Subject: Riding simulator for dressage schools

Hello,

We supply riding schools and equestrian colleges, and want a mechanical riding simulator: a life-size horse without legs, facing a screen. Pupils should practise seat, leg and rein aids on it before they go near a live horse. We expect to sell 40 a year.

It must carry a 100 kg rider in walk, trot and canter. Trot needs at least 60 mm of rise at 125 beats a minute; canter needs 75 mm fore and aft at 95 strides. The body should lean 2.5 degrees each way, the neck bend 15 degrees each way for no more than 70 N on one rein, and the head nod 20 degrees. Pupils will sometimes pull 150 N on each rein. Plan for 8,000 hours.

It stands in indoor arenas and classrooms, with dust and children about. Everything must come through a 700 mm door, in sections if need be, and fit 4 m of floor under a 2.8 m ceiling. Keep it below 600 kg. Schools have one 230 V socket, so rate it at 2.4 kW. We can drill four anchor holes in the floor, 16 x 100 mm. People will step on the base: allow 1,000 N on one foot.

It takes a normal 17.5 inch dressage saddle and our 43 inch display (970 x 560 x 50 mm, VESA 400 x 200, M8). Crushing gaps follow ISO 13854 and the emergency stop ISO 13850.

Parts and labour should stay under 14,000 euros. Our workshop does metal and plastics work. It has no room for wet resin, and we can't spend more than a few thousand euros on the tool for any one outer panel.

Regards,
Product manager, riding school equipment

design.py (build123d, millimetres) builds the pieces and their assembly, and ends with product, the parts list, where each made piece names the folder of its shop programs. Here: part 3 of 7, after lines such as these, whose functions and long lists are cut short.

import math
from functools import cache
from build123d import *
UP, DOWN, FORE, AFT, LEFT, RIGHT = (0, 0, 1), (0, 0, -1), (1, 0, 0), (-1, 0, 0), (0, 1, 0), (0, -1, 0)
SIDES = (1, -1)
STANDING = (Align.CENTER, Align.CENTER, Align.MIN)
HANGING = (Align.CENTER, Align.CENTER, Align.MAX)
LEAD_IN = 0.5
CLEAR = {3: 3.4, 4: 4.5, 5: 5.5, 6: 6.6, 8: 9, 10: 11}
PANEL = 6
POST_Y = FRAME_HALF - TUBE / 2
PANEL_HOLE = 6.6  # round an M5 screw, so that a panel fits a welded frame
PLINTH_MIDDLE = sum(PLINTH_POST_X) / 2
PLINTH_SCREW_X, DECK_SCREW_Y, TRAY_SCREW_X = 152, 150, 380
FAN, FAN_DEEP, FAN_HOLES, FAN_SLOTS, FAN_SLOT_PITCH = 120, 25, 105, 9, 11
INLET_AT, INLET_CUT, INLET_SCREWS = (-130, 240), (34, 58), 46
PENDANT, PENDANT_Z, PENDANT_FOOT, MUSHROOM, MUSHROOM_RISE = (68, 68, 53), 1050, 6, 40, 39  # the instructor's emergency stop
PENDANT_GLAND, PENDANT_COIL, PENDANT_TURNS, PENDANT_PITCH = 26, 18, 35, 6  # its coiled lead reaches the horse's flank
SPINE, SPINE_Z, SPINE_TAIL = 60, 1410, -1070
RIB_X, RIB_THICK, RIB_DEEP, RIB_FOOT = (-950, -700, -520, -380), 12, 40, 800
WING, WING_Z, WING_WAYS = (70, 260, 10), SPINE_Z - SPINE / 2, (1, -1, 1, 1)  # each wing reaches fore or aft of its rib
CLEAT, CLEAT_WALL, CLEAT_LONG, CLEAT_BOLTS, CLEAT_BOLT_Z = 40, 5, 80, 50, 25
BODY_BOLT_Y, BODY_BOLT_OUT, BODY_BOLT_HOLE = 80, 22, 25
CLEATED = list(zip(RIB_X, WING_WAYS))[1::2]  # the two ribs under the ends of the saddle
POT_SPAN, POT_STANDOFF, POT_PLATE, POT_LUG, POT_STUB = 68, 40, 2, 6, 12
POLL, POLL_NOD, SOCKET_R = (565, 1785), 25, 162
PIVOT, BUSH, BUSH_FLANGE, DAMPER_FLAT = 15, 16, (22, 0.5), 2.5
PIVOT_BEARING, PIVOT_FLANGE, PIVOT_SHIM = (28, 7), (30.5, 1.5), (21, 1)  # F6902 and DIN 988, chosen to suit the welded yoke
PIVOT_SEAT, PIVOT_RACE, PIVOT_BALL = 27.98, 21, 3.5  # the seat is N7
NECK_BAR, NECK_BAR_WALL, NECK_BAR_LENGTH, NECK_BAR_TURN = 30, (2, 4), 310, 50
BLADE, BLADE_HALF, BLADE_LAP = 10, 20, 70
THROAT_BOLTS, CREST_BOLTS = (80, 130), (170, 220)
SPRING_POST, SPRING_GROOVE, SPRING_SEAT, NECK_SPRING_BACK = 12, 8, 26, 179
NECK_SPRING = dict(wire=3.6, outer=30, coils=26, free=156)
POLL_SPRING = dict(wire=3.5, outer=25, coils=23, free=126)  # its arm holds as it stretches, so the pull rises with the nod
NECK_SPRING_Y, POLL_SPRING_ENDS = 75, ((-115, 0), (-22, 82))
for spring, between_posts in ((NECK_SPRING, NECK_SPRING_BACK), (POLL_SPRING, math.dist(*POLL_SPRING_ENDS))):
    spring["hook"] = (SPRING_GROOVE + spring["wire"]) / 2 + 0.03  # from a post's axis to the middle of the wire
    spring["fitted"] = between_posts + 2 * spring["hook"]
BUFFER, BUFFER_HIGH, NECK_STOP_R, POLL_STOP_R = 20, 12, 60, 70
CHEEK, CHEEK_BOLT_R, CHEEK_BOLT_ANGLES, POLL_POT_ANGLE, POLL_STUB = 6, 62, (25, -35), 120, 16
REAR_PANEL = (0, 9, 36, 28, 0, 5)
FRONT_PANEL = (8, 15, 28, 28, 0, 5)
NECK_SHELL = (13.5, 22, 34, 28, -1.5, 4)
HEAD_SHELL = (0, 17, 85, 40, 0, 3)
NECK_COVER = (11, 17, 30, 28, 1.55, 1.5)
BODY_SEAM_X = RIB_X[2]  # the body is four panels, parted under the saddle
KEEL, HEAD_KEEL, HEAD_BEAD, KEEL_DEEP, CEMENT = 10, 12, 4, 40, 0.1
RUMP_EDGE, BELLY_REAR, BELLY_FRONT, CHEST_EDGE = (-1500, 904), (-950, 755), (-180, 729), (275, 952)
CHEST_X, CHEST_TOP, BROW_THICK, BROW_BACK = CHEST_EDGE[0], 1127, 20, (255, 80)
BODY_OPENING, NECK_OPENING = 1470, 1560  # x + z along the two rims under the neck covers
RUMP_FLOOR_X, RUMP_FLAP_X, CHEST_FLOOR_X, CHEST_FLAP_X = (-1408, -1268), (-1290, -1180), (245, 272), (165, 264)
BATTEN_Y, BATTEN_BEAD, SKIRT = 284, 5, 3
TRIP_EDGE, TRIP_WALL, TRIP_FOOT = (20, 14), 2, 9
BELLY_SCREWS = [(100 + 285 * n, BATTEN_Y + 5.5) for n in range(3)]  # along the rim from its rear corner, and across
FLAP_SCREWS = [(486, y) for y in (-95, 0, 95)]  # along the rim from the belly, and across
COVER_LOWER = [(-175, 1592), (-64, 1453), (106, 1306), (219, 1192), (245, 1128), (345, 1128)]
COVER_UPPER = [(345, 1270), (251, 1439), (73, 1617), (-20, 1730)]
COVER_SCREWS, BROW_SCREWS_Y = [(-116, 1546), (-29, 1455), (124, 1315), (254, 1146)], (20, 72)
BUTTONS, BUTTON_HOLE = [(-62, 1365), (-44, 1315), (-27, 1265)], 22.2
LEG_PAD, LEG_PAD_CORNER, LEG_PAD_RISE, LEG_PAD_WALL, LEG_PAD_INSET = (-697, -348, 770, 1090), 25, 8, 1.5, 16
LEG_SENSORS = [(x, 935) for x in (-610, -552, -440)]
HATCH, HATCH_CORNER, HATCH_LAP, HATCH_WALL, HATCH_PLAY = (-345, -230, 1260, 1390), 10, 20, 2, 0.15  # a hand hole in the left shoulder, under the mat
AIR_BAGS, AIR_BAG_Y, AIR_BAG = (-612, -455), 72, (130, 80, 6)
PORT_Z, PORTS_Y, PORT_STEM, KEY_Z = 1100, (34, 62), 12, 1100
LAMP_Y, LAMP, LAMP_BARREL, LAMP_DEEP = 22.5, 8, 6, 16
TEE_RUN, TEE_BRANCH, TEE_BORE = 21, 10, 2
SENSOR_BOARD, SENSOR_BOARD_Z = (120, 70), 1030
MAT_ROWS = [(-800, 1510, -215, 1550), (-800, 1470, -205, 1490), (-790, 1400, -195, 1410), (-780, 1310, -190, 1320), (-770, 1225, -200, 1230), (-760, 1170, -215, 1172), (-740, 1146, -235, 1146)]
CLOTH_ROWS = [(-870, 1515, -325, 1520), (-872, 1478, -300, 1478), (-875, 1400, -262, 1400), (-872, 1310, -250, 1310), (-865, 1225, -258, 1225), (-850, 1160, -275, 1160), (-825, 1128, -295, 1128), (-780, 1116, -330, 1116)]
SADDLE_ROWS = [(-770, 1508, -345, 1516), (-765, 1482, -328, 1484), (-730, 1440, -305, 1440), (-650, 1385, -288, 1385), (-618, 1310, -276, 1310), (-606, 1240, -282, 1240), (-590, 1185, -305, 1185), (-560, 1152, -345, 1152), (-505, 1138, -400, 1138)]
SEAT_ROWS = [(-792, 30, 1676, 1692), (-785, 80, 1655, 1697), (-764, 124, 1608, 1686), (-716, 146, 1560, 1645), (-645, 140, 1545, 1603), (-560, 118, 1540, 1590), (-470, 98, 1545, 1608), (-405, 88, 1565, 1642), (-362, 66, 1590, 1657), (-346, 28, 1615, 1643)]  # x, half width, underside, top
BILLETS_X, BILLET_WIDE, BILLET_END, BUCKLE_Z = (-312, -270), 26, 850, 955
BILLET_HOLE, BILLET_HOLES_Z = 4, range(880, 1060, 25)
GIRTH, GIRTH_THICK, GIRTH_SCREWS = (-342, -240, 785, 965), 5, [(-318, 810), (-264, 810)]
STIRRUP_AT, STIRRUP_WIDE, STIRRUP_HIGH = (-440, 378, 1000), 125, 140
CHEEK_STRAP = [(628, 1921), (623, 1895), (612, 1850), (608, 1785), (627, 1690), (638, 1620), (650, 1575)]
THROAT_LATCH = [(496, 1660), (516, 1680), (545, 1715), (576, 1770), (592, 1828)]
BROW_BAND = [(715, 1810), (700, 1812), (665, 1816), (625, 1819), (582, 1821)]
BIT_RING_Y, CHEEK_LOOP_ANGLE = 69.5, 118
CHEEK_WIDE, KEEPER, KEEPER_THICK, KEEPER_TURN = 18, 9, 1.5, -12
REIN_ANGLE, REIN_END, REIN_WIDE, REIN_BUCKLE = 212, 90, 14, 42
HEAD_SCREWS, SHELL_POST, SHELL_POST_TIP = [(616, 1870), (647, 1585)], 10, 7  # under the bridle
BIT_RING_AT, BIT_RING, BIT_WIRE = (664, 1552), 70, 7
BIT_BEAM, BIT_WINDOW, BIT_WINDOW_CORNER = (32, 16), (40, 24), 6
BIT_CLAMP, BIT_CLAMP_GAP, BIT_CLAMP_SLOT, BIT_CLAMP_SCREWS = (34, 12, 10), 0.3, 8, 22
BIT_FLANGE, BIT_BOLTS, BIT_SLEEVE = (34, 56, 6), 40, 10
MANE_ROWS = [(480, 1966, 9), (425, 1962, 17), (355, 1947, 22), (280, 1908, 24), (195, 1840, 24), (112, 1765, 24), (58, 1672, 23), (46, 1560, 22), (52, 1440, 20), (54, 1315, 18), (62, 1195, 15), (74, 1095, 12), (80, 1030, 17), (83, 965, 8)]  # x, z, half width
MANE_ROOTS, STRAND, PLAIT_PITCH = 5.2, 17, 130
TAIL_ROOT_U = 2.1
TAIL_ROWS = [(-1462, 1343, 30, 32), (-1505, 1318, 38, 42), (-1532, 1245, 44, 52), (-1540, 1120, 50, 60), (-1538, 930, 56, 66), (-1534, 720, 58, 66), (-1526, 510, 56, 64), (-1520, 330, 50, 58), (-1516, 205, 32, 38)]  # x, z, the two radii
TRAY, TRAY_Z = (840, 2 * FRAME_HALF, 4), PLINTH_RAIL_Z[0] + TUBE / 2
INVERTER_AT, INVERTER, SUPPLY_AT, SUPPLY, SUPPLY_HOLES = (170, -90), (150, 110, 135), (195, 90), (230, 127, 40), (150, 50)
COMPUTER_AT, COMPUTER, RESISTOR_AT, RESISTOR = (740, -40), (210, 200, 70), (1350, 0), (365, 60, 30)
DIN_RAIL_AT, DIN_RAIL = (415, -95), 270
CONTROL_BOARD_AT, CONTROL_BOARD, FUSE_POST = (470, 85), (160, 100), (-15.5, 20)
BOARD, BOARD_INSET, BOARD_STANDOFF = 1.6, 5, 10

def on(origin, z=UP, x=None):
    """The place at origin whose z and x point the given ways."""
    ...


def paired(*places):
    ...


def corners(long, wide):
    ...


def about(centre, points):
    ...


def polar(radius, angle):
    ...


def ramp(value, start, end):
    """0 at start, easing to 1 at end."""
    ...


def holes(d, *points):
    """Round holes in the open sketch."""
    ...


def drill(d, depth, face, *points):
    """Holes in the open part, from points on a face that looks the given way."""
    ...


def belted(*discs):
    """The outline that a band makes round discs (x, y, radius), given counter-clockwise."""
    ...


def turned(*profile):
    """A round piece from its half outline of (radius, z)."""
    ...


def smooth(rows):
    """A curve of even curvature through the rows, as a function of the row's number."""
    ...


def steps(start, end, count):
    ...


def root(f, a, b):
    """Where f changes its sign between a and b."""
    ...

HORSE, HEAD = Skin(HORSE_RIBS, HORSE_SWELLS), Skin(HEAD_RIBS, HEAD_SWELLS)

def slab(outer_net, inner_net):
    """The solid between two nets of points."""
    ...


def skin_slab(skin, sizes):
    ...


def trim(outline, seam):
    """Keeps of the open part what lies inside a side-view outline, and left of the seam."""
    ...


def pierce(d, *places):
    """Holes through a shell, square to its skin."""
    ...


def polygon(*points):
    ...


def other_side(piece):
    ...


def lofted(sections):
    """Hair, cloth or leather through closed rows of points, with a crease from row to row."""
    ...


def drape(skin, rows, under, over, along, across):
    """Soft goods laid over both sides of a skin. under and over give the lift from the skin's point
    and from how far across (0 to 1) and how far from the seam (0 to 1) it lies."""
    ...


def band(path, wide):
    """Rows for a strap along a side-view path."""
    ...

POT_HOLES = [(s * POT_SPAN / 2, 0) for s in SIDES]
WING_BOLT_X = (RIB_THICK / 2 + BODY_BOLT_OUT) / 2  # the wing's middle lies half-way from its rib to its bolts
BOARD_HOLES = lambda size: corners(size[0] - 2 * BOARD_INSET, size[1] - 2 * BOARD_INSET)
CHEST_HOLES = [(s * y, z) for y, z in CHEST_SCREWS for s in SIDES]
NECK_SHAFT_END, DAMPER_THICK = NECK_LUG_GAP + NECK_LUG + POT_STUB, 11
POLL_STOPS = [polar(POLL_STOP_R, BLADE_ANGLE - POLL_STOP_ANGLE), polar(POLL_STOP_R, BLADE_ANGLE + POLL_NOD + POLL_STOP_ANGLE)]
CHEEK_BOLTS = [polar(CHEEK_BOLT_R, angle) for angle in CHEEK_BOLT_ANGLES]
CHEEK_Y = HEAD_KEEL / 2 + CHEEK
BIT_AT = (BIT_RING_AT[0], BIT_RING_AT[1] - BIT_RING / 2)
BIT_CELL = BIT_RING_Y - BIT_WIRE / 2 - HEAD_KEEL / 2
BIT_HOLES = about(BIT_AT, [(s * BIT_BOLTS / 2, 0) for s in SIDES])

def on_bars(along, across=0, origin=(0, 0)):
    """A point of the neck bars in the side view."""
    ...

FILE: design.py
def make_pivot_outer():
    (outside, wide), (flange, thick) = PIVOT_BEARING, PIVOT_FLANGE
    r = outside / 2
    with BuildPart() as ring:
        add(turned((9.65, 0.4), (12, 0.4), (12, 0), (flange / 2, 0), (flange / 2, thick), (r, thick), (r, wide - 0.3), (r - 0.3, wide), (12, wide), (12, wide - 0.4), (9.65, wide - 0.4)))
        with Locations((0, 0, wide / 2)):
            Torus(PIVOT_RACE / 2, PIVOT_BALL / 2)
    return ring.part


def make_cheek_plate():
    rim = sorted([*POLL_STOPS, *CHEEK_BOLTS, POLL_SPRING_ENDS[1]], key=lambda p: math.atan2(p[1], p[0]))
    with BuildPart() as plate:
        with BuildSketch():
            add(belted(*[(x, y, 12) for x, y in rim]))
            holes(CLEAR[6], *rim)
            holes(5, polar(POT_SPAN / 2, POLL_POT_ANGLE), polar(-POT_SPAN / 2, POLL_POT_ANGLE))
            holes(BUSH, (0, 0))
        extrude(amount=CHEEK)
    return plate.part


def spring_post(seat):
    """A spring's hook lies in its groove."""
    r, groove = SPRING_POST / 2, SPRING_GROOVE / 2
    with BuildPart() as post:
        add(turned((0, 0), (r, 0), (r, seat - 2.5), (groove, seat - 2.5), (groove, seat + 2.5), (r, seat + 2.5), (r, seat + 5.5), (r - LEAD_IN, seat + 6), (0, seat + 6)))
        drill(6, 15, DOWN, (0, 0, 0))
    return post.part


def make_spring_post():
    return spring_post(SPRING_SEAT)


def make_long_spring_post():
    return spring_post(SPRING_SEAT + CHEEK_Y - BLADE / 2)


def coil(size):
    wire, long, r = size["wire"], size["fitted"], (size["outer"] - size["wire"]) / 2
    with BuildPart() as spring:
        with BuildSketch(Plane.XY.offset(r)):
            with Locations((r, 0)):
                Circle(wire / 2)
        revolve(axis=Axis((0, 0, r), LEFT), revolution_arc=180)
        with Locations((-r, 0, r)):
            Cylinder(wire / 2, r - 1, align=STANDING)
        split(bisect_by=Plane.XY)  # its length counts to the middle of the wire
        mirror(about=Plane.XY.offset(long / 2))
        add(turned((r - wire / 2, 2 * r - 1), (r + wire / 2, 2 * r - 1), (r + wire / 2, long - 2 * r + 1), (r - wire / 2, long - 2 * r + 1)))
    return spring.part


def make_neck_spring():
    return coil(NECK_SPRING)


def make_poll_spring():
    return coil(POLL_SPRING)


def make_pivot_bush():
    flange, thick = BUSH_FLANGE
    end, tight = thick - CHEEK, BUSH / 2 + 0.04
    return turned((PIVOT / 2, end), (tight - 0.2, end), (tight, end + 0.5), (tight, 0), (flange / 2, 0), (flange / 2, thick), (PIVOT / 2, thick))


def make_buffer():
    """Rubber bonded to a steel sleeve."""
    return turned((3.1, 0), (5, 0), (5, 0.5), (BUFFER / 2, 0.5), (BUFFER / 2, BUFFER_HIGH - 0.5), (5, BUFFER_HIGH - 0.5), (5, BUFFER_HIGH), (3.1, BUFFER_HIGH))


def make_damper_case():
    with BuildPart() as case:
        with BuildSketch():
            Circle(28.5)
            SlotCenterToCenter(POT_SPAN, 14)
            holes(CLEAR[5], *POT_HOLES)
        extrude(amount=2)
        Cylinder(27, DAMPER_THICK, align=STANDING)
        Cylinder(11.1, DAMPER_THICK, align=STANDING, mode=Mode.SUBTRACT)
        with Locations((0, 0, DAMPER_THICK / 2)):  # the chamber of the rotor's disc
            Cylinder(24, 3.1, mode=Mode.SUBTRACT)
    return case.part


def make_damper_rotor():
    with BuildPart() as rotor:
        with BuildSketch(Plane.XY.offset(0.5)):
            Circle(11)
            holes(PIVOT, (0, 0))
            with Locations((PIVOT / 2 - DAMPER_FLAT + 1.55, 0)):
                Rectangle(3, 12)
        extrude(amount=DAMPER_THICK - 0.5)
        with BuildSketch(Plane.XY.offset(DAMPER_THICK / 2)):
            Circle(23.5)
            holes(22, (0, 0))
        extrude(amount=1.5, both=True)
    return rotor.part


def seam_line(skin, first, last, end, y, lift, count):
    """The side view of where a shell is parted, from one rib to another."""
    points = [skin.point(u, skin.beside_seam(u, end, y), lift) for u in steps(first, last, count)]
    return [(p.X, p.Z) for p in points]


def beyond_rim(rim):
    """All that lies up the neck from a rim."""
    return polygon((rim - 1000, 1000), (900, 1000), (900, 2200), (rim - 2200, 2200))


def neck_keel(end, bolts, *web):
    """Closes the seam between the neck's shells, and is bolted between the neck bars."""
    edge, reach = seam_line(HORSE, *NECK_SHELL[:2], end, KEEL / 2, NECK_SHELL[4], NECK_SHELL[2]), NECK_BAR / 2 * (1 if end else -1)
    near, far = bolts[0] - 19, bolts[1] + 19
    with BuildPart() as keel:
        with BuildSketch():
            with BuildLine():
                Spline(*edge)
                Polyline(edge[-1], *web, on_bars(far, -reach), on_bars(far, reach), on_bars(near, reach), on_bars(near, -reach), edge[0])
            make_face()
            add(beyond_rim(NECK_OPENING), mode=Mode.INTERSECT)
            holes(2 * SOCKET_R, POLL)
            holes(CLEAR[6], *map(on_bars, bolts))
        extrude(amount=KEEL)
    return keel.part


def make_crest_keel():
    return neck_keel(0, CREST_BOLTS, (400, 1905), (200, 1790))


def make_throat_keel():
    return neck_keel(1, THROAT_BOLTS, (470, 1715), (370, 1620))


def make_head_keel():
    """It stands proud of the head's halves as a bead, and is open behind for the blade."""
    back, face = [seam_line(HEAD, 0.2, HEAD.last - 0.2, end, HEAD_KEEL / 2, HEAD_BEAD, 56) for end in (0, 1)]
    rim = [(x - POLL[0], z - POLL[1]) for x, z in back + face[::-1]]
    with BuildPart() as keel:
        with BuildSketch():
            with BuildLine():
                Spline(*rim, periodic=True)
            make_face()
            add(polygon((0, 0), polar(80, 152), polar(200, 158), polar(260, 200), polar(200, 238), polar(100, 240), polar(90, 262), polar(40, 272)), mode=Mode.SUBTRACT)
            holes(84, (0, 0))
            holes(CLEAR[6], *CHEEK_BOLTS, POLL_SPRING_ENDS[1])
            holes(BIT_SLEEVE, *[(x - POLL[0], z - POLL[1]) for x, z in BIT_HOLES])
            holes(CLEAR[5], *[(x - POLL[0], z - POLL[1]) for x, z in HEAD_SCREWS])
            holes(44, (66, -148))  # for the right bit cell's lead
        extrude(amount=HEAD_KEEL)
    return keel.part


@cache
def make_left_neck_shell():
    with BuildPart() as shell:
        add(skin_slab(HORSE, NECK_SHELL))
        with BuildSketch(mode=Mode.PRIVATE) as outline:
            add(beyond_rim(NECK_OPENING))
            holes(2 * SOCKET_R, POLL)
        trim(outline.sketch, KEEL / 2 + CEMENT)
    return shell.part


def make_right_neck_shell():
    return other_side(make_left_neck_shell())


def head_seat(x, z, radius):
    """y at which a disc square to y touches the head's outside; with a negative radius, its inside."""
    seat = HEAD.seat(x, z)
    slope = math.tan(math.radians(seat.z_axis.direction.get_angle(Vector(LEFT))))
    return seat.position.Y + radius * slope - HEAD_SHELL[5] * (radius < 0)


def head_post(x, z):
    """From the keel to a half of the head, which is screwed to it."""
    long = round(head_seat(x, z, -SHELL_POST_TIP / 2) - HEAD_KEEL / 2, 2)
    with BuildPart() as post:
        add(turned((0, 0), (SHELL_POST / 2, 0), (SHELL_POST / 2, long - (SHELL_POST - SHELL_POST_TIP) / 2), (SHELL_POST_TIP / 2, long), (0, long)))
        drill(5, 13, DOWN, (0, 0, 0))
        drill(3, 10, UP, (0, 0, long))
    return post.part


def make_cheek_post():
    return head_post(*HEAD_SCREWS[0])


def make_muzzle_post():
    return head_post(*HEAD_SCREWS[1])


@cache
def make_left_head_shell():
    with BuildPart() as shell:
        add(skin_slab(HEAD, HEAD_SHELL))
        trim(polygon((300, 1300), (900, 1300), (900, 2100), (300, 2100)), HEAD_KEEL / 2 + CEMENT)
        with BuildSketch(Plane.XZ):
            with Locations(BIT_AT):
                RectangleRounded(*BIT_WINDOW[::-1], BIT_WINDOW_CORNER)
        extrude(amount=-BIT_RING_Y, mode=Mode.SUBTRACT)
        drill(CLEAR[3], 10, LEFT, *[(x, head_seat(x, z, 0) + 2, z) for x, z in HEAD_SCREWS])
    return shell.part


def make_right_head_shell():
    return other_side(make_left_head_shell())


def make_bit_load_cell():
    """A double beam that bends along y and reads the same wherever the rein pulls on the ring. Two bolts through its flange clock it."""
    with BuildPart() as cell:
        with BuildSketch():
            RectangleRounded(*BIT_FLANGE[:2], 4)
            holes(CLEAR[6], *[(0, s * BIT_BOLTS / 2) for s in SIDES])
        extrude(amount=BIT_FLANGE[2])
        Box(*BIT_BEAM, BIT_CELL, align=STANDING)
        with BuildSketch(Plane.YZ):
            with Locations((0, 0.45 * BIT_CELL)):
                SlotOverall(BIT_CELL / 2, BIT_BEAM[1] - 4, rotation=90)
        extrude(amount=BIT_BEAM[0], both=True, mode=Mode.SUBTRACT)
        drill(5, 12, UP, *[(s * BIT_CLAMP_SCREWS / 2, 0, BIT_CELL) for s in SIDES])
    return cell.part


def make_bit_clamp():
    """Its two screws squeeze the ring on to the load cell, before the gap under its feet closes."""
    with BuildPart() as clamp:
        Box(*BIT_CLAMP, align=STANDING)
        Box(BIT_CLAMP_SLOT, BIT_CLAMP[1], BIT_WIRE - BIT_CLAMP_GAP, align=STANDING, mode=Mode.SUBTRACT)
        drill(CLEAR[5], BIT_CLAMP[2], DOWN, *[(s * BIT_CLAMP_SCREWS / 2, 0, 0) for s in SIDES])
    return clamp.part


def make_bit_ring():
    with BuildPart() as ring:
        Torus(BIT_RING / 2, BIT_WIRE / 2)
    return ring.part


# ======================================================================== Body shell

def on_edge(edge, x):
    """The side view's point at x on a straight edge."""
    (ax, az), (bx, bz) = edge
    return x, az + (x - ax) * (bz - az) / (bx - ax)


def under_edge(a, b):
    """For a plate under the rim from a to b: x runs along the rim from a, and z down."""
    return on((a[0], 0, a[1]), (b[1] - a[1], 0, a[0] - b[0]), (b[0] - a[0], 0, b[1] - a[1]))


def flat_on(place, points):
    plane = Plane(place)
    return [(p.X, abs(p.Y)) for p in map(plane.to_local_coords, points)]


BODY_OUTLINE = [RUMP_EDGE, BELLY_REAR, BELLY_FRONT, CHEST_EDGE, (CHEST_X, BODY_OPENING - CHEST_X), (BODY_OPENING - 1700, 1700), (RUMP_EDGE[0], 1700)]
PAD_SCREWS = [(x, z) for x in (LEG_PAD[0] + LEG_PAD_INSET, LEG_PAD[1] - LEG_PAD_INSET) for z in (LEG_PAD[2] + LEG_PAD_INSET, LEG_PAD[3] - LEG_PAD_INSET)]
INSERT, LEAD_HOLE, GIRTH_WASHER = 5, 6, FRONT_PANEL[5] + 0.25
HATCH_COVER = [side + s * HATCH_LAP for side, s in zip(HATCH, (-1, 1, -1, 1))]
HATCH_SCREWS = [(x, z) for x in (HATCH[0] - HATCH_LAP / 2, HATCH[1] + HATCH_LAP / 2) for z in HATCH[2:]]


def seats(points, lift=0):
    return [HORSE.seat(x, z, lift) for x, z in points]


def bag_seats(lift=0):
    ribs = [HORSE.find(x, 1480)[0] for x in AIR_BAGS]
    return [HORSE.place(u, HORSE.beside_seam(u, 0, AIR_BAG_Y), lift) for u in ribs]


def bolt_seats():
    """Under the mat, over the screws that hold the body down. With these four out, and the neck, the chest plate, the sensor board
    and the chest flap off, the body lifts from the cradle in one piece, which only an overhaul needs"""
    across = lambda u: HORSE.beside_seam(u, 0, BODY_BOLT_Y + 1)
    ribs = [root(lambda u: HORSE.bare(u, across(u))[0] - x - 2 * way * WING_BOLT_X, 5, 12) for x, way in CLEATED]
    return [HORSE.place(u, across(u)) for u in ribs]


def body_panel(sizes, rear, front):
    own = lambda places: [place for place in places if rear < place.position.X < front]
    with BuildPart() as panel:
        add(skin_slab(HORSE, sizes))
        with BuildSketch(mode=Mode.PRIVATE) as outline:
            add(polygon(*BODY_OUTLINE))
            add(polygon((rear + CEMENT, 0), (front - CEMENT, 0), (front - CEMENT, 2000), (rear + CEMENT, 2000)), mode=Mode.INTERSECT)
        trim(outline.sketch, KEEL / 2 + CEMENT)
        pierce(INSERT, *own(seats(PAD_SCREWS + COVER_SCREWS)))
        pierce(LEAD_HOLE, *own(seats(LEG_SENSORS) + bag_seats()))
        pierce(BODY_BOLT_HOLE, *own(bolt_seats()))
        if front > 0:
            pierce(CLEAR[8], *seats(GIRTH_SCREWS))
    return panel.part


@cache
def make_left_quarter():
    return body_panel(REAR_PANEL, -2000, BODY_SEAM_X)


def make_right_quarter():
    return other_side(make_left_quarter())


@cache
def plain_shoulder():
    return body_panel(FRONT_PANEL, BODY_SEAM_X, CHEST_X)


def patch(sides, corner):
    """A rounded outline in the side view, from its x from and to, and its z from and to."""
    x0, x1, z0, z1 = sides
    with BuildSketch() as outline:
        with Locations((x0, z0)):
            RectangleRounded(x1 - x0, z1 - z0, corner, align=Align.MIN)
    return outline.sketch


def make_left_shoulder():
    """The hatch is for the front lean block, its set screws and the lean potentiometer; the rear block is reached from under the rump."""
    with BuildPart() as panel:
        add(plain_shoulder())
        with BuildSketch(Plane.XZ):
            add(patch(HATCH, HATCH_CORNER))
        extrude(amount=400, dir=LEFT, mode=Mode.SUBTRACT)
        pierce(INSERT, *seats(HATCH_SCREWS))
        pierce(BUTTON_HOLE, *seats(BUTTONS))
    return panel.part


def make_right_shoulder():
    return other_side(plain_shoulder())


def tail_socket():
    """On the keel's edge, with z pointing out of the rump."""
    a, b, c = seam_line(HORSE, TAIL_ROOT_U - 0.01, TAIL_ROOT_U + 0.01, 0, KEEL / 2, 0, 2)
    return on((b[0], 0, b[1]), (a[1] - c[1], 0, c[0] - a[0]), LEFT)


def make_back_keel():
    """Joins the body's two sides from under the tail to the withers."""
    outer, inner = [seam_line(HORSE, 2.3, 0.3, 1, KEEL / 2, lift, 6) + seam_line(HORSE, 0.3, 13, 0, KEEL / 2, lift, 42) for lift in (0, -KEEL_DEEP)]
    socket = tail_socket()
    with BuildPart() as keel:
        with BuildSketch():
            with BuildLine():
                Spline(*outer)
                Spline(*inner[::2], inner[-1])
                Line(outer[0], inner[0])
                Line(outer[-1], inner[-1])
            make_face()
            add(polygon(*BODY_OUTLINE), mode=Mode.INTERSECT)
        extrude(amount=KEEL)
        way = socket.z_axis.direction
        with Locations(on((socket.position.X, socket.position.Z, KEEL / 2), (way.X, way.Z, 0))):
            add(turned((0, 1), (1.75, 1), (1.75, -27), (0, -28.05)), mode=Mode.SUBTRACT)  # pilot for the tail's stud
    return keel.part

def rib(x, plies=1):
    """Half a frame, or one of its equal plies, bonded into the shell; drawn in the front view."""
    inside, vs = -REAR_PANEL[5], steps(0.03, 0.72, 30)
    rims = [[(p.Y, p.Z) for p in HORSE.cut_across(lambda p: p.X - x - s * plies * RIB_THICK / 2, vs, 4, 12, inside)] for s in SIDES]
    inner = [(p.Y, p.Z) for p in HORSE.cut_across(lambda p: p.X - x, vs[::3], 4, 12, inside - RIB_DEEP) if p.Z < WING_Z - 30]
    beside = SPINE / 2 + 6
    with BuildPart() as frame:
        with BuildSketch():
            add(polygon((beside, WING_Z), (WING[1] / 2 + 3, WING_Z), *[(y, z) for y, z in inner if z > RIB_FOOT + 40], (inner[-1][0] + RIB_DEEP, RIB_FOOT), (400, RIB_FOOT), (400, 1600), (beside, 1600)))
            for rim in rims:
                with BuildSketch(mode=Mode.INTERSECT):
                    with BuildLine():
                        Spline(*rim)
                        Polyline(rim[-1], (0, rim[-1][1]), (0, rim[0][1]), rim[0])
                    make_face()
            if x in dict(CLEATED):
                holes(CLEAR[6], *[(BODY_BOLT_Y + s * CLEAT_BOLTS / 2, WING_Z + CLEAT_BOLT_Z) for s in SIDES])
        extrude(amount=RIB_THICK)
    return frame.part


def make_loin_rib():
    return rib(RIB_X[0])


def make_cantle_rib():
    return rib(RIB_X[1])


def make_seat_rib():
    """Two of them, glued face to face, back the seam between quarter and shoulder."""
    return rib(RIB_X[2], plies=2)


def make_girth_rib():
    return rib(RIB_X[3])


def rim_at(edge, xs):
    """The shell's lower rim between two of its corners."""
    return [HORSE.point(*HORSE.find(*on_edge(edge, x))) for x in xs]


def floor(edge, xs, thick, screw=0):
    """A plate that closes the shell from below, between two stations of its rim."""
    half = flat_on(under_edge(*edge), rim_at(edge, xs))
    with BuildPart() as plate:
        with BuildSketch():
            with BuildLine():
                Spline(*half)
                Polyline(half[-1], (half[-1][0], 0), (half[0][0], 0), half[0])
            make_face()
            mirror(about=Plane.XZ)
            if screw:
                holes(screw, *FLAP_SCREWS)
        extrude(amount=thick)
    return plate.part


def make_rump_floor():
    """Its edge keeps an arm's 120 from the pedestal in every pose."""
    return floor((RUMP_EDGE, BELLY_REAR), [RUMP_FLOOR_X[0] + (RUMP_FLOOR_X[1] - RUMP_FLOOR_X[0]) * t * t for t in steps(0, 1, 12)], PANEL)


def make_rump_flap():
    """Narrows that gap with rubber, which folds away"""
    return floor((RUMP_EDGE, BELLY_REAR), steps(*RUMP_FLAP_X, 6), SKIRT)


def make_chest_floor():
    """Its edge keeps an arm's 120 from the pedestal in every pose."""
    return floor((BELLY_FRONT, CHEST_EDGE), steps(*CHEST_FLOOR_X, 6), PANEL, INSERT)


def make_chest_flap():
    """Narrows that gap with rubber, which folds away."""
    return floor((BELLY_FRONT, CHEST_EDGE), steps(*CHEST_FLAP_X, 10), SKIRT, CLEAR[4])


def make_belly_batten():
    """The shell's hard rim, which keeps a finger's gap from the pedestal in every pose."""
    edge = BELLY_REAR, BELLY_FRONT
    rim = [(x, y + BATTEN_BEAD) for x, y in flat_on(under_edge(*edge), rim_at(edge, steps(BELLY_REAR[0], BELLY_FRONT[0], 12)))]
    with BuildPart() as batten:
        with BuildSketch():
            with BuildLine():
                Spline(*rim)
                Polyline(rim[-1], (rim[-1][0], BATTEN_Y), (rim[0][0], BATTEN_Y), rim[0])
            make_face()
            holes(INSERT, *BELLY_SCREWS)
        extrude(amount=PANEL)
    return batten.part


TRIP_LENGTH = round(math.dist(BELLY_REAR, BELLY_FRONT))


def make_trip_edge():
    """A hand between belly and pedestal presses its hollow rubber, which opens the stop circuit about 10 before the hard rim arrives"""
    with BuildPart() as edge:
        with BuildSketch(Plane.YZ):
            with Locations((BATTEN_Y - TRIP_EDGE[0] / 2, SKIRT / 2)):
                RectangleRounded(*TRIP_EDGE, 5)
                RectangleRounded(*[size - 2 * TRIP_WALL for size in TRIP_EDGE], 5 - TRIP_WALL, mode=Mode.SUBTRACT)
            with Locations((BATTEN_Y, 0)):
                Rectangle(TRIP_FOOT, SKIRT, align=Align.MIN)
        extrude(amount=TRIP_LENGTH)
        drill(CLEAR[4], SKIRT, DOWN, *[(x, y, 0) for x, y in BELLY_SCREWS])
    return edge.part


def make_chest_plate():
    half = [(HORSE.point(*HORSE.find(CHEST_X, z)).Y, z) for z in steps(CHEST_EDGE[1], CHEST_TOP, 10)]
    with BuildPart() as plate:
        with BuildSketch():
            with BuildLine():
                Spline(*half)
                Polyline(half[-1], (0, CHEST_TOP), (0, CHEST_EDGE[1]), half[0])
            make_face()
            mirror(about=Plane.YZ)
            holes(CLEAR[5], *CHEST_HOLES)
            holes(CLEAR[5], *[(s * y, PORT_Z) for y in PORTS_Y for s in SIDES])
            holes(22.3, (0, KEY_Z))
            holes(LAMP_BARREL + 0.2, (LAMP_Y, KEY_Z))
        extrude(amount=PANEL)
    return plate.part


def brow_screws(lift=0):
    level = CHEST_TOP + BROW_THICK / 2
    rib_at = lambda v: root(lambda u: HORSE.bare(u, v)[2] - level, 12, 16)
    vs = [root(lambda v: HORSE.bare(rib_at(v), v)[1] - y, 1, 0.7) for y in BROW_SCREWS_Y]
    return paired(*[HORSE.place(rib_at(v), v, lift) for v in vs])


def make_chest_brow():
    """Sits on the chest plate; the neck covers are screwed to its edge."""
    half = [(p.X, p.Y) for p in HORSE.cut_across(lambda p: p.Z - CHEST_TOP - BROW_THICK / 2, steps(0.99, 0.86, 10), 12, 16, -0.5)]
    with BuildPart() as brow:
        with BuildSketch(Plane.XY.offset(CHEST_TOP)):
            with BuildLine():
                edge = Spline(*[(x, -y) for x, y in half[::-1]], *half)
                Line(edge @ 0, edge @ 1)
            make_face()
            with Locations((CHEST_X, 0)):
                Rectangle(100, 400, align=(Align.MIN, Align.CENTER), mode=Mode.INTERSECT)
                Rectangle(CHEST_X - BROW_BACK[0], 2 * BROW_BACK[1], align=(Align.MAX, Align.CENTER))
        extrude(amount=BROW_THICK)
        with Locations(*brow_screws()):
            Cylinder(INSERT / 2, 120, mode=Mode.SUBTRACT)
    return brow.part


@cache
def make_left_neck_cover():
    """Soft PVC of Shore A 80: screwed to the body below, it yields where the neck swings under it."""
    with BuildPart() as cover:
        add(skin_slab(HORSE, NECK_COVER))
        trim(polygon(*COVER_LOWER, *COVER_UPPER), 1)
        pierce(CLEAR[4], *seats(COVER_SCREWS), *brow_screws()[:2])
    return cover.part


def make_right_neck_cover():
    return other_side(make_left_neck_cover())


PAD_RIM = 0.05


def leg_pad_net(lift):
    """The pad swells over its sensors, inside a flat rim."""
    x0, x1, z0, z1 = LEG_PAD
    rise = lambda a, low, high: ramp(min(a - low, high - a), 20, 55)
    return [[HORSE.point(*HORSE.find(x, z), PAD_RIM + lift + LEG_PAD_RISE * rise(x, x0, x1) * rise(z, z0, z1)) for z in steps(z1 + 20, z0 - 20, 32)] for x in steps(x0 - 20, x1 + 20, 34)]


@cache
def make_left_leg_pad():
    with BuildPart() as pad:
        add(slab(leg_pad_net(LEG_PAD_WALL), leg_pad_net(0)))
        trim(patch(LEG_PAD, LEG_PAD_CORNER), 100)
        pierce(CLEAR[4], *seats(PAD_SCREWS))
    return pad.part


def make_right_leg_pad():
    return other_side(make_left_leg_pad())


def hatch_net(lift):
    x0, x1, z0, z1 = HATCH_COVER
    return [[HORSE.point(*HORSE.find(x, z), HATCH_PLAY + lift) for z in steps(z1 + 12, z0 - 12, 12)] for x in steps(x0 - 12, x1 + 12, 10)]


def make_hatch_cover():
    """Under the mat"""
    x0, x1, z0, z1 = HATCH_COVER
    with BuildPart() as cover:
        add(slab(hatch_net(HATCH_WALL), hatch_net(0)))
        trim(polygon((x0, z0), (x1, z0), (x1, z1), (x0, z1)), 100)
        pierce(CLEAR[4], *seats(HATCH_SCREWS))
    return cover.part


def make_leg_sensor():
    with BuildPart() as sensor:
        with BuildSketch():
            RectangleRounded(40, 60, 5)
        extrude(amount=LEG_PAD_RISE - 2)
    return sensor.part


def make_air_bag():
    """Bent to the horse's back; its pipe leaves below."""
    long, wide, thick = AIR_BAG
    sag = wide**2 / 8 / 420
    with BuildPart() as bag:
        with BuildSketch(Plane.YZ):
            with BuildLine(mode=Mode.PRIVATE) as arc:
                ThreePointArc(((thick - wide) / 2, thick / 2 - sag), (0, thick / 2), ((wide - thick) / 2, thick / 2 - sag))
            SlotArc(arc.edge(), thick)
        extrude(amount=long / 2, both=True)
    return bag.part


# ======================================================================== Tack and hair

STRAP = 3.5


def mat_under(p, s=0, down=0):
    """It rides up over the air bags and the hatch's cover."""
    x, _, z, _ = HATCH_COVER
    return 0.1 + AIR_BAG[2] * max(ramp(p.Z, 1330, 1440), ramp(p.X, x - 70, x) * ramp(p.Z, z - 70, z))


def mat_over(p, s=0, down=0):
    return mat_under(p) + 7


def cloth_crown(p):
    return mat_over(p) + 10 + 40 * ramp(p.X, -470, -310) * ramp(p.Z, 1380, 1530)


def cloth_over(p, s, down):
    """Quilted in diamonds, inside a piped edge."""
    a, b = 5 * s, 5 * down
    pillow = (math.sin(math.pi * (a + b)) * math.sin(math.pi * (a - b))) ** 2
    return cloth_crown(p) - 3 * (1 - pillow) * ramp(min(s, 1 - s, 1 - down), 0, 0.06)


def saddle_under(p, s=1, down=0):
    """The panels press into the quilting; in front the billets run under them."""
    return cloth_crown(p) - 1 + (STRAP + 1.6) * ramp(s, 0.48, 0.64)


def saddle_over(p, s, down):
    """Thin flaps, with knee rolls in front and stuffed panels under the seat."""
    rim = ramp(min(s, 1 - s), -0.04, 0.14)
    knee_roll = 26 * math.exp(-(((s - 0.86) / 0.11) ** 2)) * ramp(down, 0.15, 0.35) * ramp(down, 0.95, 0.6)
    panel = (26 + 50 * ramp(p.X, -620, -770) + 30 * ramp(p.X, -480, -380)) * ramp(p.Z, 1370, 1500)
    return saddle_under(p) + 6 + knee_roll + panel * rim


def make_grip_mat():
    return drape(HORSE, MAT_ROWS, mat_under, mat_over, 16, 20)


def make_saddle_cloth():
    return drape(HORSE, CLOTH_ROWS, lambda p, s, down: mat_over(p) + 0.3, cloth_over, 30, 30)


def make_saddle():
    with BuildPart() as saddle:
        for x, half, low, high in SEAT_ROWS:
            with BuildSketch(Plane.YZ.offset(x)):
                with Locations((0, (low + high) / 2)):
                    Ellipse(half, (high - low) / 2)
        loft()
        add(drape(HORSE, SADDLE_ROWS, saddle_under, saddle_over, 24, 24))
    return saddle.part


def billet_under(p, s=0, down=0):
    return GIRTH_THICK + 0.2 + (cloth_crown(p) - GIRTH_THICK) * ramp(p.Z, 975, 1085)


def billet(x):
    """Over the back under the saddle, and down to the girth on both sides."""
    path = [(x - 110, 1505), (x - 104, 1470), (x - 85, 1400), (x - 60, 1310), (x - 36, 1220), (x - 16, 1130), (x - 4, 1040), (x, 950), (x, BILLET_END)]
    rows = [(a - BILLET_WIDE / 2, z, a + BILLET_WIDE / 2, z) for a, z in path]
    middle = lambda z: next(a + (b - a) * (z - high) / (low - high) for (a, high), (b, low) in zip(path, path[1:]) if low <= z)
    punched = [HORSE.seat(middle(z), z) for z in BILLET_HOLES_Z]
    with BuildPart() as strap:
        add(drape(HORSE, rows, billet_under, lambda p, s, down: billet_under(p) + STRAP, 40, 3))
        pierce(BILLET_HOLE, *paired(*[seat * Pos(0, 0, billet_under(seat.position)) for seat in punched]))
    return strap.part


def make_rear_billet():
    return billet(BILLETS_X[0])


def make_front_billet():
    return billet(BILLETS_X[1])


@cache
def make_left_girth_end():
    x0, x1, z0, z1 = GIRTH
    outer, inner = [[[HORSE.point(*HORSE.find(x, z), lift) for z in steps(z1 + 10, z0 - 10, 8)] for x in steps(x0 - 10, x1 + 10, 5)] for lift in (GIRTH_THICK + 0.05, 0.05)]
    with BuildPart() as girth:
        add(slab(outer, inner))
        trim(patch(GIRTH, 24), 100)
        pierce(CLEAR[8], *seats(GIRTH_SCREWS))
    return girth.part


def make_right_girth_end():
    return other_side(make_left_girth_end())


def buckle(wide, long, wire):
    with BuildPart() as frame:
        with BuildSketch():
            RectangleRounded(wide + 2 * wire, long, 1.6 * wire)
            RectangleRounded(wide, long - 2 * wire, 0.6 * wire, mode=Mode.SUBTRACT)
            Rectangle(0.8 * wire, long - wire)  # tongue
        extrude(amount=wire)
    return frame.part


def make_girth_buckle():
    """The billet runs between its frame and its roller."""
    with BuildPart() as frame:
        with Locations((0, 0, STRAP + 0.3)):
            add(buckle(BILLET_WIDE + 1, 30, 4))
        with Locations((0, 0, -1.5)):
            Box(BILLET_WIDE + 9, 8, STRAP + 2, align=STANDING)
        with Locations((0, 0, -0.1)):
            Box(BILLET_WIDE + 1, 8, STRAP + 0.4, align=STANDING, mode=Mode.SUBTRACT)
    return frame.part


def make_bridle_buckle():
    return buckle(16, 24, 3)


def make_stirrup_leather():
    """Drawn in the front view: down the flap, and round the iron's eye."""
    x, y, z = STIRRUP_AT
    lie = [HORSE.point(*uv, saddle_over(HORSE.point(*uv), 0.68, 0.45) + 5) for uv in (HORSE.find(x, level) for level in (1465, 1435, 1400, 1365, 1320, 1260, 1190))]
    with BuildPart() as leather:
        with BuildSketch():
            with BuildLine():
                Spline(*[(p.Y, p.Z) for p in lie], (y - 8, z + 70), (y - 7, z))
            trace(line_width=STRAP + 1)
            with Locations((y, z)):
                Circle(9.5)
                Circle(5.1, mode=Mode.SUBTRACT)
        extrude(amount=BILLET_WIDE / 2, both=True)
    return leather.part


def make_stirrup_iron():
    """It hangs from its eye, at the origin."""
    half, tread = STIRRUP_WIDE / 2, 22 - STIRRUP_HIGH
    with BuildPart() as iron:
        with BuildSketch(Plane.XZ):
            with Locations((0, tread - 14)):
                Ellipse(half + 5, -tread - 2)
                Ellipse(half - 4, -tread - 11, mode=Mode.SUBTRACT)
                Rectangle(2 * STIRRUP_WIDE, STIRRUP_HIGH, align=(Align.CENTER, Align.MAX), mode=Mode.SUBTRACT)
            with Locations((0, -9)):
                RectangleRounded(46, 25, 8)
                Rectangle(BILLET_WIDE + 2, 11, mode=Mode.SUBTRACT)
        extrude(amount=3.5, both=True)
        with BuildSketch(Plane.XY.offset(tread - 22)):
            SlotOverall(STIRRUP_WIDE + 12, 48)
        extrude(amount=12)
    return iron.part


def over_bead(p):
    return 0.3 + (HEAD_BEAD + 1) * ramp(p.Y, 40, 12)


def bridle_strap(path, wide, rise=lambda p: 0):
    under = lambda p, s, down: over_bead(p) + rise(p)
    return drape(HEAD, band(path, wide), under, lambda p, s, down: under(p, s, down) + STRAP, 8 * len(path), 3)


def make_headpiece():
    """Each cheek strap is looped round its bit ring."""
    x, z = about(BIT_RING_AT, [polar(BIT_RING / 2, CHEEK_LOOP_ANGLE)])[0]
    tx, tz = polar(1, CHEEK_LOOP_ANGLE - 90)
    with BuildPart() as strap:
        add(bridle_strap(CHEEK_STRAP, CHEEK_WIDE))
        with Locations(*paired(on((x, BIT_RING_Y, z), (tx, 0, tz), LEFT))):
            Cylinder(BIT_WIRE / 2 + STRAP, 14)
            Cylinder(BIT_WIRE / 2 + 0.5, 24, mode=Mode.SUBTRACT)
    return strap.part


def make_keeper():
    """A loop that holds a strap's tail down; the strap runs along y, with its top at z = 0."""
    with BuildPart() as loop:
        with BuildSketch(Plane.XZ):
            with Locations((0, KEEPER_THICK)):
                RectangleRounded(CHEEK_WIDE + 3 * KEEPER_THICK, STRAP + 1, KEEPER_THICK, align=(Align.CENTER, Align.MAX))
            Rectangle(CHEEK_WIDE + KEEPER_THICK, STRAP, align=(Align.CENTER, Align.MAX), mode=Mode.SUBTRACT)
        extrude(amount=KEEPER / 2, both=True)
    return loop.part


def make_rein_end():
    """Looped round the bit ring's wire, which runs along y, and doubled back to its buckle."""
    with BuildPart() as end:
        with BuildSketch(Plane.XZ):
            Circle(BIT_WIRE / 2 + STRAP)
            Rectangle(REIN_END, 2 * STRAP, align=(Align.MIN, Align.CENTER))
            holes(BIT_WIRE + 1, (0, 0))
        extrude(amount=REIN_WIDE / 2, both=True)
    return end.part


def make_throatlatch():
    return bridle_strap(THROAT_LATCH, 10)


def make_browband():
    return bridle_strap(BROW_BAND, 18, lambda p: (STRAP + 0.2) * ramp(p.X, 665, 630))


MANE_PATH, MANE_THICK = smooth(MANE_ROWS), 6


def mane_point(t, across, lift):
    """On the right side: t counts the mane's rows, and across is in half widths."""
    x, z, half = MANE_PATH(t)
    uv = HORSE.find(x, z)
    out = HORSE.normal(*uv)
    aside = out.cross(HORSE.point(*HORSE.find(*MANE_PATH(t + 0.2)[:2])) - HORSE.point(*uv)).normalized()
    p = HORSE.point(*uv, NECK_SHELL[4] + lift) + aside * (half * across)
    return Vector(p.X, -p.Y, p.Z)


def make_mane():
    profile = [(-0.7, 0.7), (-0.3, 1), (0.3, 1), (0.7, 0.7), (0.7, -0.1), (0.3, 0), (-0.3, 0), (-0.7, -0.1)]
    return lofted([[mane_point(t, across, up * MANE_THICK) for across, up in profile] for t in steps(0, MANE_ROOTS, 16)])


TAIL_STUD = (4.8, 22)


def make_tail():
    """Hair bound to a plug, whose stud is screwed into the keel."""
    socket, locks = tail_socket(), 13
    centres = [socket.position + socket.z_axis.direction * 0.1] + [Vector(x, 0, z) for x, z, *_ in TAIL_ROWS]
    ways = [socket.z_axis.direction] + [b - a for a, b in zip(centres, centres[2:] + centres[-1:])]
    sections = []
    for k, (centre, way, (deep, wide)) in enumerate(zip(centres, ways, [(24, 24)] + [row[2:] for row in TAIL_ROWS])):
        plane = Plane(centre, x_dir=LEFT, z_dir=way)
        flutes = [polar(1 + 0.03 * min(k, 2) * (-1) ** i * (1 + 0.4 * math.sin(1.7 * i)), 180 * i / locks) for i in range(2 * locks)]
        sections.append([plane.from_local_coords((wide * a, deep * b)) for a, b in flutes])
    with BuildPart() as tail:
        add(Solid.make_loft([Wire.make_polygon(row) for row in sections]))
        with Locations(socket * Pos(0, 0, 3)):
            Cylinder(TAIL_STUD[0] / 2, TAIL_STUD[1] + 3, align=HANGING)
    return tail.part


# ======================================================================== Electrics

TRAY_TOP, TAB = TRAY_Z + TRAY[2], 2
DIN_UNITS = {  # place on the rail, width, length, height
    "24 V contactor": (-107, 45, 78, 86), "breaker": (-60, 36, 84, 70), "contactor": (-13, 45, 78, 86), "relay": (27, 23, 100, 112), "terminals": (77, 74, 46, 42),
    "relay fuse": (118, 6.2, 62, 54), "coil fuse": (124.5, 6.2, 62, 54), "fan fuse": (131, 6.2, 62, 54),
}


def tab_holes(size):
    return corners(size[0] + 16, size[1] - 24)


TRAY_SCREWS = about((PLINTH_MIDDLE, 0), corners(2 * TRAY_SCREW_X, 2 * POST_Y))
UNIT_SCREWS = [hole for at, size in ((INVERTER_AT, INVERTER), (COMPUTER_AT, COMPUTER)) for hole in about(at, tab_holes(size))]
RAIL_SCREWS = about(DIN_RAIL_AT, [(s * (DIN_RAIL / 2 + 5), 0) for s in SIDES])
SUPPLY_SCREWS = about(SUPPLY_AT, corners(*SUPPLY_HOLES))
CONTROL_BOARD_HOLES = [*BOARD_HOLES(CONTROL_BOARD), FUSE_POST]
CONTROL_BOARD_POSTS = about(CONTROL_BOARD_AT, CONTROL_BOARD_HOLES)
EARTH_STUD_AT = (850, 130)
PENDANT_TOP = PENDANT_FOOT + PENDANT[2]
PENDANT_ENTRY = on((PENDANT[0] / 2 + PENDANT_GLAND, 0, PENDANT_FOOT + 14), FORE)


def make_tray():
    with BuildPart() as tray:
        with BuildSketch():
            with Locations((PLINTH_MIDDLE, 0)):
                RectangleRounded(*TRAY[:2], 8)
            holes(PANEL_HOLE, *TRAY_SCREWS)
            holes(CLEAR[4], *SUPPLY_SCREWS)
            holes(4, *UNIT_SCREWS, *RAIL_SCREWS, EARTH_STUD_AT)
            holes(3, *CONTROL_BOARD_POSTS)
        extrude(amount=TRAY[2])
    return tray.part


def cased_unit(size):
    """A case on a base plate with four screw holes."""
    with BuildPart() as unit:
        with BuildSketch():
            RectangleRounded(size[0] + 30, size[1] - 6, 4)
            holes(CLEAR[4], *tab_holes(size))
        extrude(amount=TAB)
        with BuildSketch():
            RectangleRounded(*size[:2], 6)
        extrude(amount=size[2])
    return unit.part


def make_inverter():
    long, wide, high = INVERTER
    with BuildPart() as inverter:
        add(cased_unit(INVERTER))
        with Locations((0, 0, 24)), GridLocations(0, 10, 1, 9):  # heat sink
            Box(long, 6, 36, mode=Mode.SUBTRACT)
        with Locations((-25, 0, high)):  # keypad
            Box(70, 60, 6)
        with Locations((long / 2, 0, high)):  # terminals
            Box(40, wide - 24, 60, mode=Mode.SUBTRACT)
    return inverter.part


def make_computer():
    with BuildPart() as computer:
        add(cased_unit(COMPUTER))
        with Locations((0, 0, COMPUTER[2])), GridLocations(12, 0, 15, 1):
            Box(6, COMPUTER[1] - 30, 16, mode=Mode.SUBTRACT)
    return computer.part


def make_brake_resistor():
    """Takes what the falling horse gives back: 150 J a beat, which is 355 W in the fastest trot, before the losses of worm and motor."""
    return cased_unit(RESISTOR)


def make_power_supply():
    long, wide, high = SUPPLY
    with BuildPart() as supply:
        Box(*SUPPLY, align=STANDING)
        with Locations((long / 2, 0, high)):
            Box(34, wide, 2 * (high - 17), mode=Mode.SUBTRACT)
        with Locations(*[(long / 2 - 8.5, y, 17) for y in steps(-48, 28, 8)]):  # terminal screws
            Cylinder(3.3, 2.5, align=STANDING)
        with Locations((20, 0, high)), GridLocations(16, 16, 7, 6):
            Cylinder(4, 2, mode=Mode.SUBTRACT)
        with Locations((-70, 0, high)):  # fan
            Cylinder(30, 2, mode=Mode.SUBTRACT)
        drill(4, 4, DOWN, *[(x, y, 0) for x, y in corners(*SUPPLY_HOLES)])
    return supply.part


def make_fan_frame():
    """It blows through its struts, at z = 0."""
    with BuildPart() as frame:
        with BuildSketch():
            RectangleRounded(FAN, FAN, 6)
            holes(FAN - 4, (0, 0))
            holes(CLEAR[4], *corners(FAN_HOLES, FAN_HOLES))
        extrude(amount=FAN_DEEP)
        with BuildSketch():
            Circle(21)
            Rectangle(FAN - 2, 5)
            Rectangle(5, FAN - 2)
        extrude(amount=3)
        Cylinder(5, FAN_DEEP - 6, align=STANDING)
    return frame.part


def make_fan_rotor():
    with BuildPart() as rotor:
        with Locations((0, 0, 4)):
            Cylinder(21, FAN_DEEP - 5, align=STANDING)
        with Locations(*[Rot(0, 0, 360 * n / 7) * Location((36, 0, 14), (40, 0, 0)) for n in range(7)]):
            Box(38, 26, 1.6)
        Cylinder(5.05, FAN_DEEP - 5.9, align=STANDING, mode=Mode.SUBTRACT)
    return rotor.part


def make_din_rail():
    """Top hat, 35 x 7.5."""
    half = [(13.5, 0), (13.5, 6.5), (17.5, 6.5), (17.5, 7.5), (12.5, 7.5), (12.5, 1)]
    with BuildPart() as rail:
        with BuildSketch(Plane.YZ):
            Polygon(*half, *[(-y, z) for y, z in half[::-1]], align=None)
        extrude(amount=DIN_RAIL / 2 + 15, both=True)
        drill(CLEAR[4], 1, UP, *[(s * (DIN_RAIL / 2 + 5), 0, 1) for s in SIDES])
    return rail.part


def din_unit(name):
    """Its foot snaps over both lips of the rail."""
    _, wide, long, high = DIN_UNITS[name]
    with BuildPart() as unit:
        with Locations((0, 0, 4)):
            Box(wide, long, high - 18, align=STANDING)
            Box(wide, 0.55 * long, high, align=STANDING)
        Box(wide, 33.8, 15, mode=Mode.SUBTRACT)
        with Locations((0, 0, 7)):
            Box(wide, 35, 1, mode=Mode.SUBTRACT)
        with Locations((0, 0, high - 14)), GridLocations(wide / round(wide / 12), 0.78 * long, round(wide / 12), 2):  # terminals
            Cylinder(min(3, wide / 3), 8, mode=Mode.SUBTRACT)
    return unit.part


def make_circuit_breaker():
    return din_unit("breaker")


def make_contactor():
    return din_unit("contactor")


def make_safety_relay():
    return din_unit("relay")


def make_terminal_row():
    return din_unit("terminals")


def make_fuse_terminal():
    return din_unit("relay fuse")


def bare_board(size, posts):
    with BuildPart() as board:
        with BuildSketch():
            Rectangle(*size)
            holes(3.2, *posts)
        extrude(amount=BOARD)
    return board.part


def make_control_board():
    return bare_board(CONTROL_BOARD, CONTROL_BOARD_HOLES)


def make_sensor_board():
    return bare_board(SENSOR_BOARD, BOARD_HOLES(SENSOR_BOARD))


def make_mains_inlet():
    """IEC 60320 C20, with a breaker for its switch."""
    with BuildPart() as inlet:
        with BuildSketch():
            RectangleRounded(INLET_CUT[0] + 4, INLET_CUT[1] + 4, 2)
            SlotCenterToCenter(INLET_SCREWS, 10)
            holes(CLEAR[3], *[(s * INLET_SCREWS / 2, 0) for s in SIDES])
        extrude(amount=3)
        with BuildSketch():
            RectangleRounded(INLET_CUT[0] - 0.4, INLET_CUT[1] - 0.4, 2.3)
        extrude(amount=-24)
        with BuildSketch(Plane.XY.offset(3)):
            with Locations((0, -15.5)):
                RectangleRounded(29.5, 21, 4)
        extrude(amount=-19, mode=Mode.SUBTRACT)
        with Locations((0, 14, 3)):
            Box(19.2, 13, 16.5, align=HANGING, mode=Mode.SUBTRACT)
        pins = [(-6.5, -19.5), (6.5, -19.5), (0, -11.5)]
        with Locations(*[(x, y, -16) for x, y in pins]):
            Box(5, 2, 17, align=STANDING)
        with Locations(*[(x, y, -24) for x, y in pins]):
            Box(6.3, 0.8, 16)
    return inlet.part


def make_mains_rocker():
    with BuildPart() as rocker:
        with BuildSketch(Plane.XZ):
            Polygon((-8.8, 4), (0, 3.8), (8.8, 6.5), (9.5, -13.5), (-9.5, -13.5), align=None)
        extrude(amount=6.4, both=True)
    return rocker.part


def panel_switch(bezel, rim, deep, block):
    """A 22 mm barrel, with its contacts behind and a well for what the hand works."""
    with BuildPart() as body:
        Cylinder(bezel / 2, rim, align=STANDING)
        chamfer(body.edges().group_by(Axis.Z)[-1], 0.8)
        Cylinder(11, 16, align=HANGING)
        Box(*block, deep, align=HANGING)
        drill(17.2, 8, UP, (0, 0, rim))
        drill(19, 2.1, UP, (0, 0, rim - 5.9))
        with Locations((0, 0, rim - 8)):  # the slot of the cam
            Box(10, 2, 6, mode=Mode.SUBTRACT)
    return body.part


def make_push_button():
    return panel_switch(28, 2.5, 34, (14, 14))


def switch_cap(top):
    return turned((0, -5.5), (9.4, -5.5), (9.4, -3.5), (8.5, -3.5), (8.5, top - 0.8), (7.7, top), (0, top))


def make_button_cap():
    return switch_cap(3.5)


def make_stop_cap():
    return switch_cap(8)


def make_pendant_box():
    """It holds on to steel by the rubbered magnet at its back, z = 0; the lead enters by the gland toward x."""
    with BuildPart() as box:
        Cylinder(MUSHROOM / 2 - 3, PENDANT_FOOT, align=STANDING)
        with BuildSketch(Plane.XY.offset(PENDANT_FOOT)):
            RectangleRounded(*PENDANT[:2], 5)
        extrude(amount=PENDANT[2])
        fillet(box.edges().group_by(Axis.Z)[-1], 2)
        with Locations((0, 0, PENDANT_TOP)):
            with GridLocations(PENDANT[0] - 13, PENDANT[1] - 13, 2, 2):  # the lid's sunk screws
                Cylinder(3, 3, mode=Mode.SUBTRACT)
            Cylinder(15, 11, align=STANDING)  # collar
        drill(18.2, 11, UP, (0, 0, PENDANT_TOP + 11))
        with Locations(PENDANT_ENTRY):
            Cylinder(10, PENDANT_GLAND, align=HANGING)
    return box.part


def make_pendant_mushroom():
    with BuildPart() as head:
        with Locations((0, 0, PENDANT_TOP + MUSHROOM_RISE)):
            Cylinder(MUSHROOM / 2, 19, align=HANGING)
            fillet(head.edges().group_by(Axis.Z)[-1], 9)
            Cylinder(9.05, MUSHROOM_RISE - 5, align=HANGING)
    return head.part


def make_pilot_lamp():
    """Its barbs snap behind the panel, whose face is z = 0."""
    r = LAMP_BARREL / 2
    return turned((0, -LAMP_DEEP), (r - 0.5, -LAMP_DEEP), (r - 0.5, -PANEL - 4), (r + 0.5, -PANEL - 0.1), (r, -PANEL - 0.1), (r, 0), (LAMP / 2, 0), (LAMP / 2, 1.5), (r - 1, 3), (0, 3.3))


def make_key_switch():
    return panel_switch(30, 9, 45, (18, 11))


def make_key():
    with BuildPart() as key:
        add(turned((0, 1), (9.4, 1), (9.4, 3), (8.5, 3), (8.5, 10), (0, 10)))
        Box(9.9, 1.95, 3)
        with BuildSketch(Plane.YZ):
            with Locations((0, 16)):
                Rectangle(8, 14)
            with Locations((0, 32)):
                RectangleRounded(24, 20, 7)
            holes(5, (0, 37))
        extrude(amount=1, both=True)
    return key.part


def make_air_port():
    return turned((1.25, -PORT_STEM), (2.5, -PORT_STEM), (2.5, 0), (5, 0), (5, 14.5), (3, 14.5), (3, 15.6), (4, 15.6), (4, 16.7), (2.1, 16.7), (2.1, 2), (1.25, 2))


def make_air_tee():
    """Screwed on a port from behind, as its nut; the run goes to a bag, the branch to a pressure sensor."""
    branch = on((0, TEE_BRANCH, TEE_BRANCH), LEFT)
    with BuildPart() as tee:
        Box(8, 8, 14, align=STANDING)
        Cylinder(1.6, TEE_RUN, align=STANDING)
        with Locations(branch):
            Cylinder(1.6, TEE_BRANCH, align=HANGING)
            Cylinder(TEE_BORE / 2, TEE_BRANCH, align=HANGING, mode=Mode.SUBTRACT)
        drill(TEE_BORE, TEE_RUN, DOWN, (0, 0, 0))
        drill(5, 7.5, DOWN, (0, 0, 0))
    return tee.part
